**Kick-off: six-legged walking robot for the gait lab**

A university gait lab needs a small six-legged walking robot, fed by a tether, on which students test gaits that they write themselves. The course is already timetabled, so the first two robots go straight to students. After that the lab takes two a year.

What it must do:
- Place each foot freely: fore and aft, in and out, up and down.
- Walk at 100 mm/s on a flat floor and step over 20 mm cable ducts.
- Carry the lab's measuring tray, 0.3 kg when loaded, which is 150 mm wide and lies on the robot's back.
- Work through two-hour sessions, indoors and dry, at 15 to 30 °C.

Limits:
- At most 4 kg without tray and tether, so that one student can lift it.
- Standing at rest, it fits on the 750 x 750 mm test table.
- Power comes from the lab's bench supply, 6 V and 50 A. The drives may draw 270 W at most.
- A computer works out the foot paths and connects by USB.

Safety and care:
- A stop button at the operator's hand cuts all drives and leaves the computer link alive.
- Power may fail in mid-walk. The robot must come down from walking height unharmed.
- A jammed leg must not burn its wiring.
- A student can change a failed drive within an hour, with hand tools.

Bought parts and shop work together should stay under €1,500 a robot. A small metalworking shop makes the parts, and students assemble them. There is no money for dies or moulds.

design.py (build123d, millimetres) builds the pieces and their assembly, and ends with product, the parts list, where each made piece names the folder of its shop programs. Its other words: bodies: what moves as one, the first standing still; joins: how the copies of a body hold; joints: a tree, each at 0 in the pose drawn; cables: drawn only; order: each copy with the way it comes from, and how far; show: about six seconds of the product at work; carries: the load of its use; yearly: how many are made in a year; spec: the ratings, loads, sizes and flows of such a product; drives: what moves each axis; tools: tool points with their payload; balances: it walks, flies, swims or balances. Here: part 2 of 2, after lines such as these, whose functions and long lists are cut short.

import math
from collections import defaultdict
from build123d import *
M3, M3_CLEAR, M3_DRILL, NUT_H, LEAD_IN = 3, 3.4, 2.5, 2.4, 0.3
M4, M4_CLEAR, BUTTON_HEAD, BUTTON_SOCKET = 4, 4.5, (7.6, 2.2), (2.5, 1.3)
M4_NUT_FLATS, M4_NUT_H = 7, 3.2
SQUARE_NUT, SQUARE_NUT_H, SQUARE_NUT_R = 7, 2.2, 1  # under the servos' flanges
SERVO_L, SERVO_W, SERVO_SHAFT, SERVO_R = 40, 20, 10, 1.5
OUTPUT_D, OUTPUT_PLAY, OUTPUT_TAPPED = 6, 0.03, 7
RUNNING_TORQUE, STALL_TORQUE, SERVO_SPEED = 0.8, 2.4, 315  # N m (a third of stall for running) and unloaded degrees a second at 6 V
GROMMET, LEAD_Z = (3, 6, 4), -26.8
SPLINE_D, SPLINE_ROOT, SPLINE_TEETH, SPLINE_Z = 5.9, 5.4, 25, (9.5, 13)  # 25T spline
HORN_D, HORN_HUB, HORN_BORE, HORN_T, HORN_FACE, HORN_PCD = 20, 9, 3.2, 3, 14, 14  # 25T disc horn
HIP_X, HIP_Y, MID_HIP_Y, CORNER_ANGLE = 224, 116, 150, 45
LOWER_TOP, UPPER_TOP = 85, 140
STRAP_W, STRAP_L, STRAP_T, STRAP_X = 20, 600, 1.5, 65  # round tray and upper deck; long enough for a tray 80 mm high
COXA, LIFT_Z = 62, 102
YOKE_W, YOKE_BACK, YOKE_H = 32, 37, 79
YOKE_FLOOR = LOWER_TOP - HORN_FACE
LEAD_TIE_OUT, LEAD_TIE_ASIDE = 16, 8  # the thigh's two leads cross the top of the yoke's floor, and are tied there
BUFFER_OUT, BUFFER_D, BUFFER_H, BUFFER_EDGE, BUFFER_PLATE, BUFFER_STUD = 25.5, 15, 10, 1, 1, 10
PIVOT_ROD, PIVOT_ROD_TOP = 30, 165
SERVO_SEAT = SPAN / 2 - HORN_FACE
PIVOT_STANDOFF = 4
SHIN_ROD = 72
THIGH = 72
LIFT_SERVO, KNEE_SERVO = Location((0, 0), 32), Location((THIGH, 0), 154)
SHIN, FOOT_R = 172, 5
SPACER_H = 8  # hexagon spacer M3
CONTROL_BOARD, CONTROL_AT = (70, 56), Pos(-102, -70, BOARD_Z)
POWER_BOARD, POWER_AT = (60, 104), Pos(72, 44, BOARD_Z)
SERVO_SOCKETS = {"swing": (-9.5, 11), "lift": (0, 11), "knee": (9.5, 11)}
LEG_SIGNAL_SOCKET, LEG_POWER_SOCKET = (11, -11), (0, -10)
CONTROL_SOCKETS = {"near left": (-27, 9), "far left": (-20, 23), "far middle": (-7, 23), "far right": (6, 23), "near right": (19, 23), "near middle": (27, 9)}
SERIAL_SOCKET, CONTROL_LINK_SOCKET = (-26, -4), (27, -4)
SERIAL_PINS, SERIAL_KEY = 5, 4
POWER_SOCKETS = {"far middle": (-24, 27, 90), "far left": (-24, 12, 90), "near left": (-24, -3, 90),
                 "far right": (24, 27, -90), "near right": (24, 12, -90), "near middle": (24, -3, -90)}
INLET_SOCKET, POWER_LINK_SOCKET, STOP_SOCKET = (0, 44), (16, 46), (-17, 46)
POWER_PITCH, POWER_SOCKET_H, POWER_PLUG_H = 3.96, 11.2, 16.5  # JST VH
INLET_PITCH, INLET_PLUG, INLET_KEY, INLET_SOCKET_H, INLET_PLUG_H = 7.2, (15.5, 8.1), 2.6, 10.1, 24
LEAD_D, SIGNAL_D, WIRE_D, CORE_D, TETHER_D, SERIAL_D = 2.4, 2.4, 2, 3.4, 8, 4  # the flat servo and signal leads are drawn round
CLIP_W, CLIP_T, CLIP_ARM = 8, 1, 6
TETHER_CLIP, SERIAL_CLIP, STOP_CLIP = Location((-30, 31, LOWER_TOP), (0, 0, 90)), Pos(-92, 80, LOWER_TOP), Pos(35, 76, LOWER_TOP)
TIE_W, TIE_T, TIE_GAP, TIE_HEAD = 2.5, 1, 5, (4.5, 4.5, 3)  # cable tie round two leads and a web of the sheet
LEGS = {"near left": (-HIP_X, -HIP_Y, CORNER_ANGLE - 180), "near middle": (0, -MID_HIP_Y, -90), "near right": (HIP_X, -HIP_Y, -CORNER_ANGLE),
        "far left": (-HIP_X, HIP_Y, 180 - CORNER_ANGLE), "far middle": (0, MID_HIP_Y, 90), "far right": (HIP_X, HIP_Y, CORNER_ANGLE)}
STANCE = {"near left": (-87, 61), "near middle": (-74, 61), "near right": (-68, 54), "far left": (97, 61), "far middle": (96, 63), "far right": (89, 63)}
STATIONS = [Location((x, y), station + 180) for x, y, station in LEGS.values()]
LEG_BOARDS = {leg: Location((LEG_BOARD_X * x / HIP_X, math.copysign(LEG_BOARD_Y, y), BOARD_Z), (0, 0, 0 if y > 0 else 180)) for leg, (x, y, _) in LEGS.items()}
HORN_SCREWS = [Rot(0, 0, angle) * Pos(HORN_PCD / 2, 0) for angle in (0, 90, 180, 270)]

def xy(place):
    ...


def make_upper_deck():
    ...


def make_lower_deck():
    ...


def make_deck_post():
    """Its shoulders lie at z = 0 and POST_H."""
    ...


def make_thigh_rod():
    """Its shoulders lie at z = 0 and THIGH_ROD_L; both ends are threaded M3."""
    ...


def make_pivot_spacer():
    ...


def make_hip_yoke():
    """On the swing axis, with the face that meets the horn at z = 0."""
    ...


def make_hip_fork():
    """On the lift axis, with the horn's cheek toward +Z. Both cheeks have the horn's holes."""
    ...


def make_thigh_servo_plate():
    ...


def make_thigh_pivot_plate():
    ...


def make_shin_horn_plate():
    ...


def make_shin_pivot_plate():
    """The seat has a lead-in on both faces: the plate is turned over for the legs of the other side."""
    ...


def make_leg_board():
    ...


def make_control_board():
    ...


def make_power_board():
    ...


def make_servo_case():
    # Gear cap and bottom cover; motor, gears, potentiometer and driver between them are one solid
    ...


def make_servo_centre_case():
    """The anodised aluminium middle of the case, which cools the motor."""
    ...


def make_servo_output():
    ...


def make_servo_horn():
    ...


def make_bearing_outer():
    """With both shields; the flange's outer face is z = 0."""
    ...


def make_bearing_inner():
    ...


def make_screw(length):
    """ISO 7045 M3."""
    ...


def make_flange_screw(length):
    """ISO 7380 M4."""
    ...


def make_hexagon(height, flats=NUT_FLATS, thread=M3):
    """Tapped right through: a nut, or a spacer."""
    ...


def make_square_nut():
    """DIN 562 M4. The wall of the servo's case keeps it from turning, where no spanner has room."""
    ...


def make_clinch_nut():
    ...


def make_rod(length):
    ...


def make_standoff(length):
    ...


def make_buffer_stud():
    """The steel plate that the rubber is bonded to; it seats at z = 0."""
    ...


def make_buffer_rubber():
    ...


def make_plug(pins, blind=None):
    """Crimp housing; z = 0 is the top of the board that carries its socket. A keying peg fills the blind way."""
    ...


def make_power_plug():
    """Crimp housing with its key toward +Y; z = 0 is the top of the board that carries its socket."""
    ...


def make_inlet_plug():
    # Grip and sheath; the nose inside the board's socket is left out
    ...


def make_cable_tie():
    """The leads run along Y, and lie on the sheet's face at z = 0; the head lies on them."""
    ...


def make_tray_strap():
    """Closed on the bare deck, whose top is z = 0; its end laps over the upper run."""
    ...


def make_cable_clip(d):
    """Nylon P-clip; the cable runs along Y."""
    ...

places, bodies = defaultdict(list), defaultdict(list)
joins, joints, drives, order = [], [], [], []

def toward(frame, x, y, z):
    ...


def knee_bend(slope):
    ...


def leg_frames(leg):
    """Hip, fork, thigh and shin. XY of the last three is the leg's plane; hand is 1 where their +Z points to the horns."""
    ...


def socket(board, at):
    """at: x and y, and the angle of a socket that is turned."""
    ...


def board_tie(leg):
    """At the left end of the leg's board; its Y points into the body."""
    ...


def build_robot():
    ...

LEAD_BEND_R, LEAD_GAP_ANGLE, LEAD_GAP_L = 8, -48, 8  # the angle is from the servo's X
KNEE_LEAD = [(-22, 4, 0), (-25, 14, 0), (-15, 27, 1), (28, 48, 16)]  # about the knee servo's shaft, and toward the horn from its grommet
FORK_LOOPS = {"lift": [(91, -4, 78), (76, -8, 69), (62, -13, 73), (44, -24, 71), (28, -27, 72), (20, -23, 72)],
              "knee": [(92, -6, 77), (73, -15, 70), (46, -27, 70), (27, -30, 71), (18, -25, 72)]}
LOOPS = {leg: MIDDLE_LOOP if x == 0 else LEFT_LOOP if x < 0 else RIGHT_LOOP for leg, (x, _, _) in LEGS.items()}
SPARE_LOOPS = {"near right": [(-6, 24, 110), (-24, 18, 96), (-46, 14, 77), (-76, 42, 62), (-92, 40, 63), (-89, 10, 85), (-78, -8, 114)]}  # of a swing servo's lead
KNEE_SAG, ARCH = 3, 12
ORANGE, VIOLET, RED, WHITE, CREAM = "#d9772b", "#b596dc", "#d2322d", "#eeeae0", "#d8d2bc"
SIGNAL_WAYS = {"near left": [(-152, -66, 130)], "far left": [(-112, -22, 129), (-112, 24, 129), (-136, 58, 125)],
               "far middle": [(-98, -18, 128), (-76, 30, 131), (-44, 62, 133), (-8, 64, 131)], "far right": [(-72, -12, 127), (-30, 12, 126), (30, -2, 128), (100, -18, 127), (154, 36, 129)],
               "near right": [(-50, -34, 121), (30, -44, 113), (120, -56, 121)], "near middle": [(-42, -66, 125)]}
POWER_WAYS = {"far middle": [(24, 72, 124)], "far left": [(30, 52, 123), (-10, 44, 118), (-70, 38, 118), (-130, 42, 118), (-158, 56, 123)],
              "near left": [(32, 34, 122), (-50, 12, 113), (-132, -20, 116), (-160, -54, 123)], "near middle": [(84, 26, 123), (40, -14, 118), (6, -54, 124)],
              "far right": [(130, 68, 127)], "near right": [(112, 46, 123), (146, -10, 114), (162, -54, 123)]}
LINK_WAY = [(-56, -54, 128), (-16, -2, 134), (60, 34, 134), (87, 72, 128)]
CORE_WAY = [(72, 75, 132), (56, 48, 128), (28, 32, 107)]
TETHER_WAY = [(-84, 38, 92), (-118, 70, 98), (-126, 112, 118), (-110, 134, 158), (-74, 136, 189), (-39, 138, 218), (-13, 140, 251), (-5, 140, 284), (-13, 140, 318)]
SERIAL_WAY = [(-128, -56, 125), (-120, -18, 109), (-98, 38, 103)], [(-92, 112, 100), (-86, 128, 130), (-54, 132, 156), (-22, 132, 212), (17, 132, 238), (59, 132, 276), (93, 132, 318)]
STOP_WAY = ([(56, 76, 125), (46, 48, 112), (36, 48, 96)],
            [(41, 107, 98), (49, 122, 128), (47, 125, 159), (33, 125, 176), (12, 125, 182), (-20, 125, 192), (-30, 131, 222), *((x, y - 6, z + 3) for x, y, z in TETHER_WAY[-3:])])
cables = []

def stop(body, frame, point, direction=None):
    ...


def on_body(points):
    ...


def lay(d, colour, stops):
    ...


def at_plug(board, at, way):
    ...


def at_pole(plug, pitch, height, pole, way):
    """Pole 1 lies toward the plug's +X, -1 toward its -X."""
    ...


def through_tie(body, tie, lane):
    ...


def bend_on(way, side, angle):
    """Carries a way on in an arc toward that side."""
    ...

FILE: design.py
def past_rod(grommet, servo, hand):
    """The lift's lead, from its grommet through the gap between case and rod."""
    gap = servo * Rot(0, 0, LEAD_GAP_ANGLE)
    way = bend_on(bend_on([grommet], Vector(toward(gap, 0, 0, hand)), 90), Vector(toward(gap, 1, 0, 0)), 90)
    body, at, heading = way[-1]
    return bend_on([*way, (body, at + heading * LEAD_GAP_L, heading)], Vector(toward(gap, 0, -1, 0)), 60)


def wire_leg(leg, station):
    hip_at, _, thigh_at, _, hand = leg_frames(leg)
    hip, thigh, board, (x, y, _) = f"{leg} hip", f"{leg} thigh", LEG_BOARDS[leg], LEGS[leg]
    hanging = lambda loop, sag=0: on_body((x + along, y + hand * (outward - sag / 2), z - sag) for along, outward, z in loop)
    root, across = -SERVO_SHAFT - GROMMET[0], hand * (SERVO_SEAT + LEAD_Z)

    # The swing servo's lead turns back inside the yoke, and runs along the case.
    case, turn = station * Pos(0, 0, LOWER_TOP - LEAD_Z), -hand * math.copysign(1, x) if x else -1
    way = [stop("body", case, (root, 0, 0), (-1, 0, 0)), stop("body", case, (root - 10, 10 * turn, 0), (0, turn, 0))]
    way += hanging(SPARE_LOOPS.get(leg, [])) or [stop("body", case, (root, 20 * turn, 0), (1, 0, 0)), stop("body", case, (20, 21 * turn, 7))]
    plug = at_plug(board, SERVO_SOCKETS["swing"], -1)
    back = Vector(way[-1][1].X - plug[1].X, way[-1][1].Y - plug[1].Y).normalized()
    lay(LEAD_D, ORANGE, [*way, ("body", plug[1] + back * ARCH + Vector(0, 0, ARCH + 3), -back), plug])

    lift, knee, tie = thigh_at * LIFT_SERVO, thigh_at * KNEE_SERVO, board_tie(leg)
    side, (first, *loop) = hand if x >= 0 else -hand, LOOPS[leg]  # side is 1 where the hip's +Y points to the board's side
    on_hip = lambda out, aside, z, direction=None: stop(hip, hip_at, (out, side * aside, z), direction)
    grommet = lambda servo: stop(thigh, servo, (root, 0, across), (-1, 0, 0))
    starts = {"lift": past_rod(grommet(lift), lift, hand), "knee": [grommet(knee), *(stop(thigh, knee, (u, v, across + hand * w)) for u, v, w in KNEE_LEAD)]}
    for (joint, start), lane, sag in zip(starts.items(), (1, -1), (0, KNEE_SAG)):
        over_floor = [on_hip(LEAD_TIE_OUT + lane * LEAD_D / 2, edge * YOKE_W / 2, YOKE_FLOOR + LEAD_D / 2, (0, side, 0)) for edge in (-1, 1)]
        way = [*start, *(on_hip(*point) for point in FORK_LOOPS[joint]), *over_floor, on_hip(*(Vector(first) - Vector(sag / 2, 0, sag))), *hanging(loop, sag)]
        plug = at_plug(board, SERVO_SOCKETS[joint], -1)
        rise = stop("body", tie, (hand * lane * LEAD_D / 2, ARCH, ARCH), (0, 0, 1))
        span = Vector(plug[1].X - rise[1].X, plug[1].Y - rise[1].Y)
        crown = ("body", (rise[1] + plug[1]) / 2 + Vector(0, 0, span.length / 2), span)
        lay(LEAD_D, ORANGE, [*way, *through_tie("body", tie, hand * lane), rise, crown, plug])

    lay(SIGNAL_D, VIOLET, [at_plug(CONTROL_AT, CONTROL_SOCKETS[leg], 1), *on_body(SIGNAL_WAYS[leg]), at_plug(board, LEG_SIGNAL_SOCKET, -1)])
    for pole, colour in ((-1, RED), (1, WHITE)):
        way = on_body((x, y, z - pole * WIRE_D * 0.6) for x, y, z in POWER_WAYS[leg])
        lay(WIRE_D, colour, [at_pole(socket(POWER_AT, POWER_SOCKETS[leg]), POWER_PITCH, POWER_PLUG_H, pole, 1), *way,
                             at_pole(socket(board, LEG_POWER_SOCKET), POWER_PITCH, POWER_PLUG_H, pole, -1)])


def wire_robot():
    for leg, station in zip(LEGS, STATIONS):
        wire_leg(leg, station)
    lay(SIGNAL_D, WHITE, [at_plug(CONTROL_AT, CONTROL_LINK_SOCKET, 1), *on_body(LINK_WAY), at_plug(POWER_AT, POWER_LINK_SOCKET, -1)])
    through_clip = lambda clip, d, along, aside=0: stop("body", clip, (aside, along, d / 2 + CLIP_T), (0, 1, 0))
    for pole, colour in ((1, RED), (-1, "black")):
        way = on_body((x + pole * CORE_D / 2, y - pole * CORE_D / 2, z) for x, y, z in CORE_WAY)
        lay(CORE_D, colour, [at_pole(socket(POWER_AT, INLET_SOCKET), INLET_PITCH, INLET_PLUG_H, pole, 1), *way, through_clip(TETHER_CLIP, TETHER_D, -24, -pole * CORE_D / 2)])
    lay(TETHER_D, CREAM, [*(through_clip(TETHER_CLIP, TETHER_D, along) for along in (-24, CLIP_W)), *on_body(TETHER_WAY)])
    for colour, plug, clip, (inside, outside) in ((WHITE, at_plug(CONTROL_AT, SERIAL_SOCKET, 1), SERIAL_CLIP, SERIAL_WAY), (CREAM, at_plug(POWER_AT, STOP_SOCKET, 1), STOP_CLIP, STOP_WAY)):
        lay(SERIAL_D, colour, [plug, *on_body(inside), *(through_clip(clip, SERIAL_D, along) for along in (-CLIP_W, CLIP_W)), *on_body(outside)])


# There a planted thigh stands near 30 degrees of its 73, and each foot goes straight up by a step's height before it swings.
# With the payload, a tripod puts 0.6 N m on lift and knee. For a moment a lift bears 0.9 N m on leaving the wide stance, and 1.4 on getting up from the floor.
TRIPODS = (("near left", "far middle", "near right"), ("far left", "near middle", "far right"))
PAIRS = (("near middle", "far middle"), ("near left", "near right"), ("far left", "far right"))  # the order in which the feet are drawn in
WALK_RISE, STRIDE, STEP_HEIGHT, MIDDLE_OUT, CORNER_OUT, CORNER_SPREAD = 38, 80, 25, 92, 100, 35
STEPS, POSE_SECONDS, RISE_SECONDS, WAVE_SECONDS = 3, 0.16, 0.3, 0.45


def resting_foot(leg):
    """From its hip, in plan."""
    heading, slope = STANCE[leg]
    out = COXA + THIGH * math.cos(math.radians(slope)) + SHIN * math.cos(math.radians(slope + knee_bend(slope)))
    return Vector(out, 0).rotate(Axis.Z, heading)


def walking_foot(leg, share):
    """That share of a stride ahead of the middle of its stroke."""
    x, y, _ = LEGS[leg]
    return Vector(CORNER_SPREAD * x / HIP_X + share * STRIDE, math.copysign(CORNER_OUT if x else MIDDLE_OUT, y))


def reach(feet, height=0):
    """Joint values that put these feet so high above the floor, with the body at its walking height."""
    values = {}
    for leg, foot in feet.items():
        heading, slope = STANCE[leg]
        out, up = foot.length - COXA, FOOT_R + height - LIFT_Z - WALK_RISE
        span = math.hypot(out, up)
        lift = math.atan2(up, out) + math.acos((THIGH ** 2 + span ** 2 - SHIN ** 2) / (2 * THIGH * span))
        knee = -math.acos((span ** 2 - THIGH ** 2 - SHIN ** 2) / (2 * THIGH * SHIN))
        values |= {f"{leg} swing": math.degrees(math.atan2(foot.Y, foot.X)) - heading, f"{leg} lift": math.degrees(lift) - slope, f"{leg} knee": math.degrees(knee) - knee_bend(slope)}
    return {joint: round(value, 1) for joint, value in values.items()}


def gait():
    """It rises, draws its feet in pair by pair, walks, waves a front leg, sets its feet out again and sinks to its stance."""
    resting = lambda legs: {leg: resting_foot(leg) for leg in legs}
    walking = lambda legs, share: {leg: walking_foot(leg, share) for leg in legs}
    before_step = lambda k, legs: {leg: walking_foot(leg, -0.5 if leg in TRIPODS[k % 2] else 0.5) for leg in legs}
    shift = lambda start, end: [reach(start, STEP_HEIGHT), reach(end, STEP_HEIGHT), reach(end)]
    poses = [pose for pair in PAIRS for pose in shift(resting(pair), before_step(0, pair))]
    for k in range(STEPS):
        stepping, pushing = TRIPODS[k % 2], TRIPODS[1 - k % 2]
        poses += [*(reach(walking(stepping, share), STEP_HEIGHT) | reach(walking(pushing, -share)) for share in (-0.5, 0, 0.5)), reach(walking(stepping, 0.5))]
    set_out = [pose for pair in reversed(PAIRS) for pose in shift(before_step(STEPS, pair), resting(pair))]
    risen, front, wave = reach(resting(LEGS)), before_step(STEPS, ["near right"]), {"near right swing": 60, "near right lift": 12, "near right knee": 70}
    timed = lambda moves, seconds: [{"move": move, "seconds": seconds} for move in moves]
    return [{"light": True, "seconds": 0.2}, *timed([risen], RISE_SECONDS), *timed([*poses, reach(front, STEP_HEIGHT)], POSE_SECONDS),
            *timed([wave, reach(front, STEP_HEIGHT)], WAVE_SECONDS), *timed([reach(front), *set_out], POSE_SECONDS), *timed([dict.fromkeys(risen, 0)], RISE_SECONDS)]


build_robot()
wire_robot()


def copies(piece, shape):
    return [place * shape for place in places[piece]]


if __name__ == "__main__":
    assembly = Compound(children=[
        *copies("Lower deck", make_lower_deck()),  # Lower deck
        *copies("Upper deck", make_upper_deck()),  # Upper deck
        *copies("Deck post", make_deck_post()),  # Deck post
        *copies("Pivot spacer", make_pivot_spacer()),  # Pivot spacer
        *copies("Hip yoke", make_hip_yoke()),  # Hip yoke
        *copies("Hip fork", make_hip_fork()),  # Hip fork
        *copies("Thigh servo plate", make_thigh_servo_plate()),  # Thigh servo plate
        *copies("Thigh pivot plate", make_thigh_pivot_plate()),  # Thigh pivot plate
        *copies("Thigh rod", make_thigh_rod()),  # Thigh rod
        *copies("Shin horn plate", make_shin_horn_plate()),  # Shin horn plate
        *copies("Shin pivot plate", make_shin_pivot_plate()),  # Shin pivot plate
        *copies("Leg board", make_leg_board()),  # Leg board
        *copies("Control board", make_control_board()),  # Control board
        *copies("Power board", make_power_board()),  # Power board
        *copies("Servo case", make_servo_case()),  # Servo case
        *copies("Servo centre case", make_servo_centre_case()),  # Servo centre case
        *copies("Servo output", make_servo_output()),  # Servo output
        *copies("Servo horn", make_servo_horn()),  # Servo horn
        *copies("Bearing outer ring", make_bearing_outer()),  # Bearing outer ring
        *copies("Bearing inner ring", make_bearing_inner()),  # Bearing inner ring
        *copies("Shin rod", make_rod(SHIN_ROD)),  # Shin rod
        *copies("Pivot rod", make_rod(PIVOT_ROD)),  # Pivot rod
        *copies("Pivot standoff", make_standoff(PIVOT_STANDOFF)),  # Pivot standoff
        *copies("Board spacer", make_hexagon(SPACER_H)),  # Board spacer
        *copies("Buffer stud", make_buffer_stud()),  # Buffer stud
        *copies("Buffer rubber", make_buffer_rubber()),  # Buffer rubber
        *copies("Plug 2 way", make_plug(2)),  # Plug 2 way
        *copies("Plug 3 way", make_plug(3)),  # Plug 3 way
        *copies("Plug 4 way", make_plug(4)),  # Plug 4 way
        *copies("Plug 5 way", make_plug(SERIAL_PINS, SERIAL_KEY)),  # Plug 5 way
        *copies("Power plug", make_power_plug()),  # Power plug
        *copies("Inlet plug", make_inlet_plug()),  # Inlet plug
        *copies("Cable tie", make_cable_tie()),  # Cable tie
        *copies("Tray strap", make_tray_strap()),  # Tray strap
        *copies("Tether clip", make_cable_clip(TETHER_D)),  # Tether clip
        *copies("Serial clip", make_cable_clip(SERIAL_D)),  # Serial clip
        *copies("Screw M3x5", make_screw(5)),  # Screw M3x5
        *copies("Screw M3x6", make_screw(6)),  # Screw M3x6
        *copies("Screw M3x8", make_screw(8)),  # Screw M3x8
        *copies("Screw M3x10", make_screw(10)),  # Screw M3x10
        *copies("Screw M4x8", make_flange_screw(8)),  # Screw M4x8
        *copies("Nut", make_hexagon(NUT_H)),  # Nut
        *copies("Nut M4", make_hexagon(M4_NUT_H, M4_NUT_FLATS, M4)),  # Nut M4
        *copies("Square nut M4", make_square_nut()),  # Square nut M4
        *copies("Clinch nut", make_clinch_nut()),  # Clinch nut
    ])

SHEET = {"material": "aluminium 5052-H32", "finish": "grey aluminium"}
DECK_SHEET = {**SHEET, "material": "aluminium 6061-T6"}
SERVO = "standard servo 40 x 20, 6 V, 2.4 N m, metal gears, two ball bearings"
BEARING = "flanged ball bearing F693ZZ 3 x 8 x 4"
BUFFER = f"rubber buffer type D, {BUFFER_D} x {BUFFER_H}, stud M4 x {BUFFER_STUD}, 55 Shore A"
tapped = lambda x, y, top, bottom, d=M3, pitch=0.5: {"male": False, "d": d, "pitch": pitch, "from": [x, y, top], "to": [x, y, bottom]}

product = {
    "name": "Hexapod walking robot",
    "yearly": 2,
    "pieces": {
        "Lower deck": {"folder": "lower_deck", **DECK_SHEET},
        "Upper deck": {"folder": "upper_deck", **DECK_SHEET},
        "Deck post": {"folder": "deck_post", "material": "aluminium 6061-T6", "finish": "aluminium"},
        "Pivot spacer": {"folder": "pivot_spacer", "material": "aluminium 6061-T6", "finish": "aluminium"},
        "Hip yoke": {"folder": "hip_yoke", **SHEET},
        "Hip fork": {"folder": "hip_fork", **SHEET},
        "Thigh servo plate": {"folder": "thigh_servo_plate", **SHEET},
        "Thigh pivot plate": {"folder": "thigh_pivot_plate", **SHEET},
        "Thigh rod": {"folder": "thigh_rod", "material": "aluminium 6061-T6", "finish": "aluminium"},
        "Shin horn plate": {"folder": "shin_horn_plate", **SHEET},
        "Shin pivot plate": {"folder": "shin_pivot_plate", **SHEET},
        "Leg board": {"folder": "leg_board", "material": "FR4", "finish": "#b5ad6e plastic"},
        "Control board": {"folder": "control_board", "material": "FR4", "finish": "#7a2430 plastic"},
        "Power board": {"folder": "power_board", "material": "FR4", "finish": "#7a2430 plastic"},
        "Servo case": {"bought": SERVO, "material": "PA6-GF30", "finish": "black plastic", "grams": 50},
        "Servo centre case": {"bought": SERVO, "material": "aluminium 6063-T6", "finish": "#2a78d0 anodised aluminium", "grams": 8},
        "Servo output": {"bought": SERVO, "material": "brass C360", "finish": "brass", "grams": 2.5, "threads": [tapped(0, 0, SPLINE_Z[1], SPLINE_Z[1] - OUTPUT_TAPPED)]},
        "Servo horn": {"bought": "disc horn 25T, 20 mm, 4 x M3, 8 mm centring ring", "material": "aluminium 6061-T6", "finish": "aluminium", "grams": 2.5,
                       "threads": [tapped(*xy(hole), HORN_FACE, HORN_FACE - HORN_T) for hole in HORN_SCREWS]},
        "Bearing outer ring": {"bought": BEARING, "material": "bearing steel 100Cr6", "finish": "steel", "grams": 0.7},
        "Bearing inner ring": {"bought": BEARING, "material": "bearing steel 100Cr6", "finish": "steel", "grams": 0.25},
        # A foot caught in the walking stance takes 25 N from its swing servo, and bends these rods with 730 MPa; class 10.9 yields at 940.
        "Shin rod": {"bought": f"ROD M3x{SHIN_ROD} class 10.9"},
        "Pivot rod": {"bought": f"ROD M3x{PIVOT_ROD}"},
        "Pivot standoff": {"bought": f"STANDOFF M3x{PIVOT_STANDOFF}"},
        "Board spacer": {"bought": f"hexagon spacer M3 x {SPACER_H}, tapped through", "material": "aluminium 6061-T6", "finish": "aluminium", "threads": [tapped(0, 0, SPACER_H, 0)]},
        "Buffer stud": {"bought": BUFFER, "material": "mild steel S235", "finish": "zinc steel", "threads": [{**tapped(0, 0, BUFFER_STUD, 0, M4, 0.7), "male": True}]},
        "Buffer rubber": {"bought": BUFFER, "material": "rubber NR", "finish": "black rubber"},
        **{f"Plug {pins} way": {"bought": f"keyed crimp plug, 2.54 mm, {pins} way, 4 A", "material": "PA6", "finish": "black plastic"} for pins in (2, 3, 4, SERIAL_PINS)},
        "Power plug": {"bought": "keyed latching crimp plug JST VH, 3.96 mm, 2 way, 10 A", "material": "PA6", "finish": "#2a78d0 plastic"},
        "Inlet plug": {"bought": "keyed plug XT60 with sheath, 2 way, 60 A", "material": "PA6", "finish": "light grey plastic"},
        "Cable tie": {"bought": f"nylon cable tie {TIE_W} x 100", "material": "PA6", "finish": "white plastic"},
        "Tray strap": {"bought": f"elastic hook-and-loop strap {STRAP_W} x {STRAP_L}", "material": "rubber NR", "finish": "black rubber", "grams": 10},  # knitted round rubber threads
        "Tether clip": {"bought": f"nylon P-clip {TETHER_D} mm", "material": "PA6", "finish": "white plastic"},
        "Serial clip": {"bought": f"nylon P-clip {SERIAL_D} mm", "material": "PA6", "finish": "white plastic"},
        **{f"Screw M3x{length}": {"bought": f"ISO7045 M3x{length}"} for length in (5, 6, 8, 10)},
        "Screw M4x8": {"bought": "ISO7380 M4x8"},
        "Nut": {"bought": "ISO4032 M3"},
        "Nut M4": {"bought": "ISO4032 M4"},
        "Square nut M4": {"bought": "square nut DIN 562 M4", "material": "mild steel S235", "finish": "zinc steel", "threads": [tapped(0, 0, SQUARE_NUT_H, 0, M4, 0.7)]},
        "Clinch nut": {"bought": "CLINCH M3"},
    },
    "bodies": bodies,
    # Every screw and nut has medium thread locker, which is not listed
    "joins": joins,
    "joints": joints,
    "drives": drives,
    "order": order,
    "balances": True,  # as a walker: it lifts its feet and keeps three down, with no balance sensor; without power it sinks onto its six buffers
    "tools": [{"on": "Upper deck-1", "at": [0, 0, UPPER_TOP], "payload_kg": 0.3}],  # the load lies across the opening
    # Servo rail: 6 V, 50 A from a bench supply, by the tether (2 m, 2 x 4 mm2) to the power board's XT60. All 18 servos at stall draw
    #   45 A and lose 0.8 V in the tether. Each bank of three legs (22.5 A) has a 25 A fuse and a 30 A relay; each leg (7.5 A) has a
    #   resettable 8 A fuse, 10 A plugs and a red and a white wire (1 mm2); each servo has a resettable fuse that a jam trips.
    # Stop: a latching 40 mm mushroom button (one opening contact, 3 A) stands at the operator's hand. Its cream lead runs along the tether
    #   to the power board, and carries both relay coils' 0.36 A: a blow on it, or a break in the lead, cuts all drives.
    # Logic rail: 5 V, 0.5 A by the white USB lead and its five-way plug from the computer to the control board, which has the USB bridge. It stays on in a stop.
    # A white four-core lead tells the controller of a stop, and lets it open either relay. After a stop it waits for a command,
    #   closes one relay after the other, and starts the pulses leg by leg.
    # Each servo (2.5 A at stall) has its own driver and potentiometer, and no brake. Its orange lead (500 mm, cut to length) brings 6 V, ground and pulse
    #   from the leg board; a violet four-core lead brings each leg's three pulses and ground from the control board.
    # The three leads are cut short above the robot; supply, stop button and computer on the operator's bench are left out
    "cables": cables,
    "show": gait(),
    "carries": [{"on": ["Upper deck-1"], "newtons": 3}],
    "spec": {"grams": 3000, "volts": 6, "watts": 270,
             "loads": [{"joint": f"near middle {joint}", "newton_metres": STALL_TORQUE} for joint in ("swing", "lift", "knee")]},
}
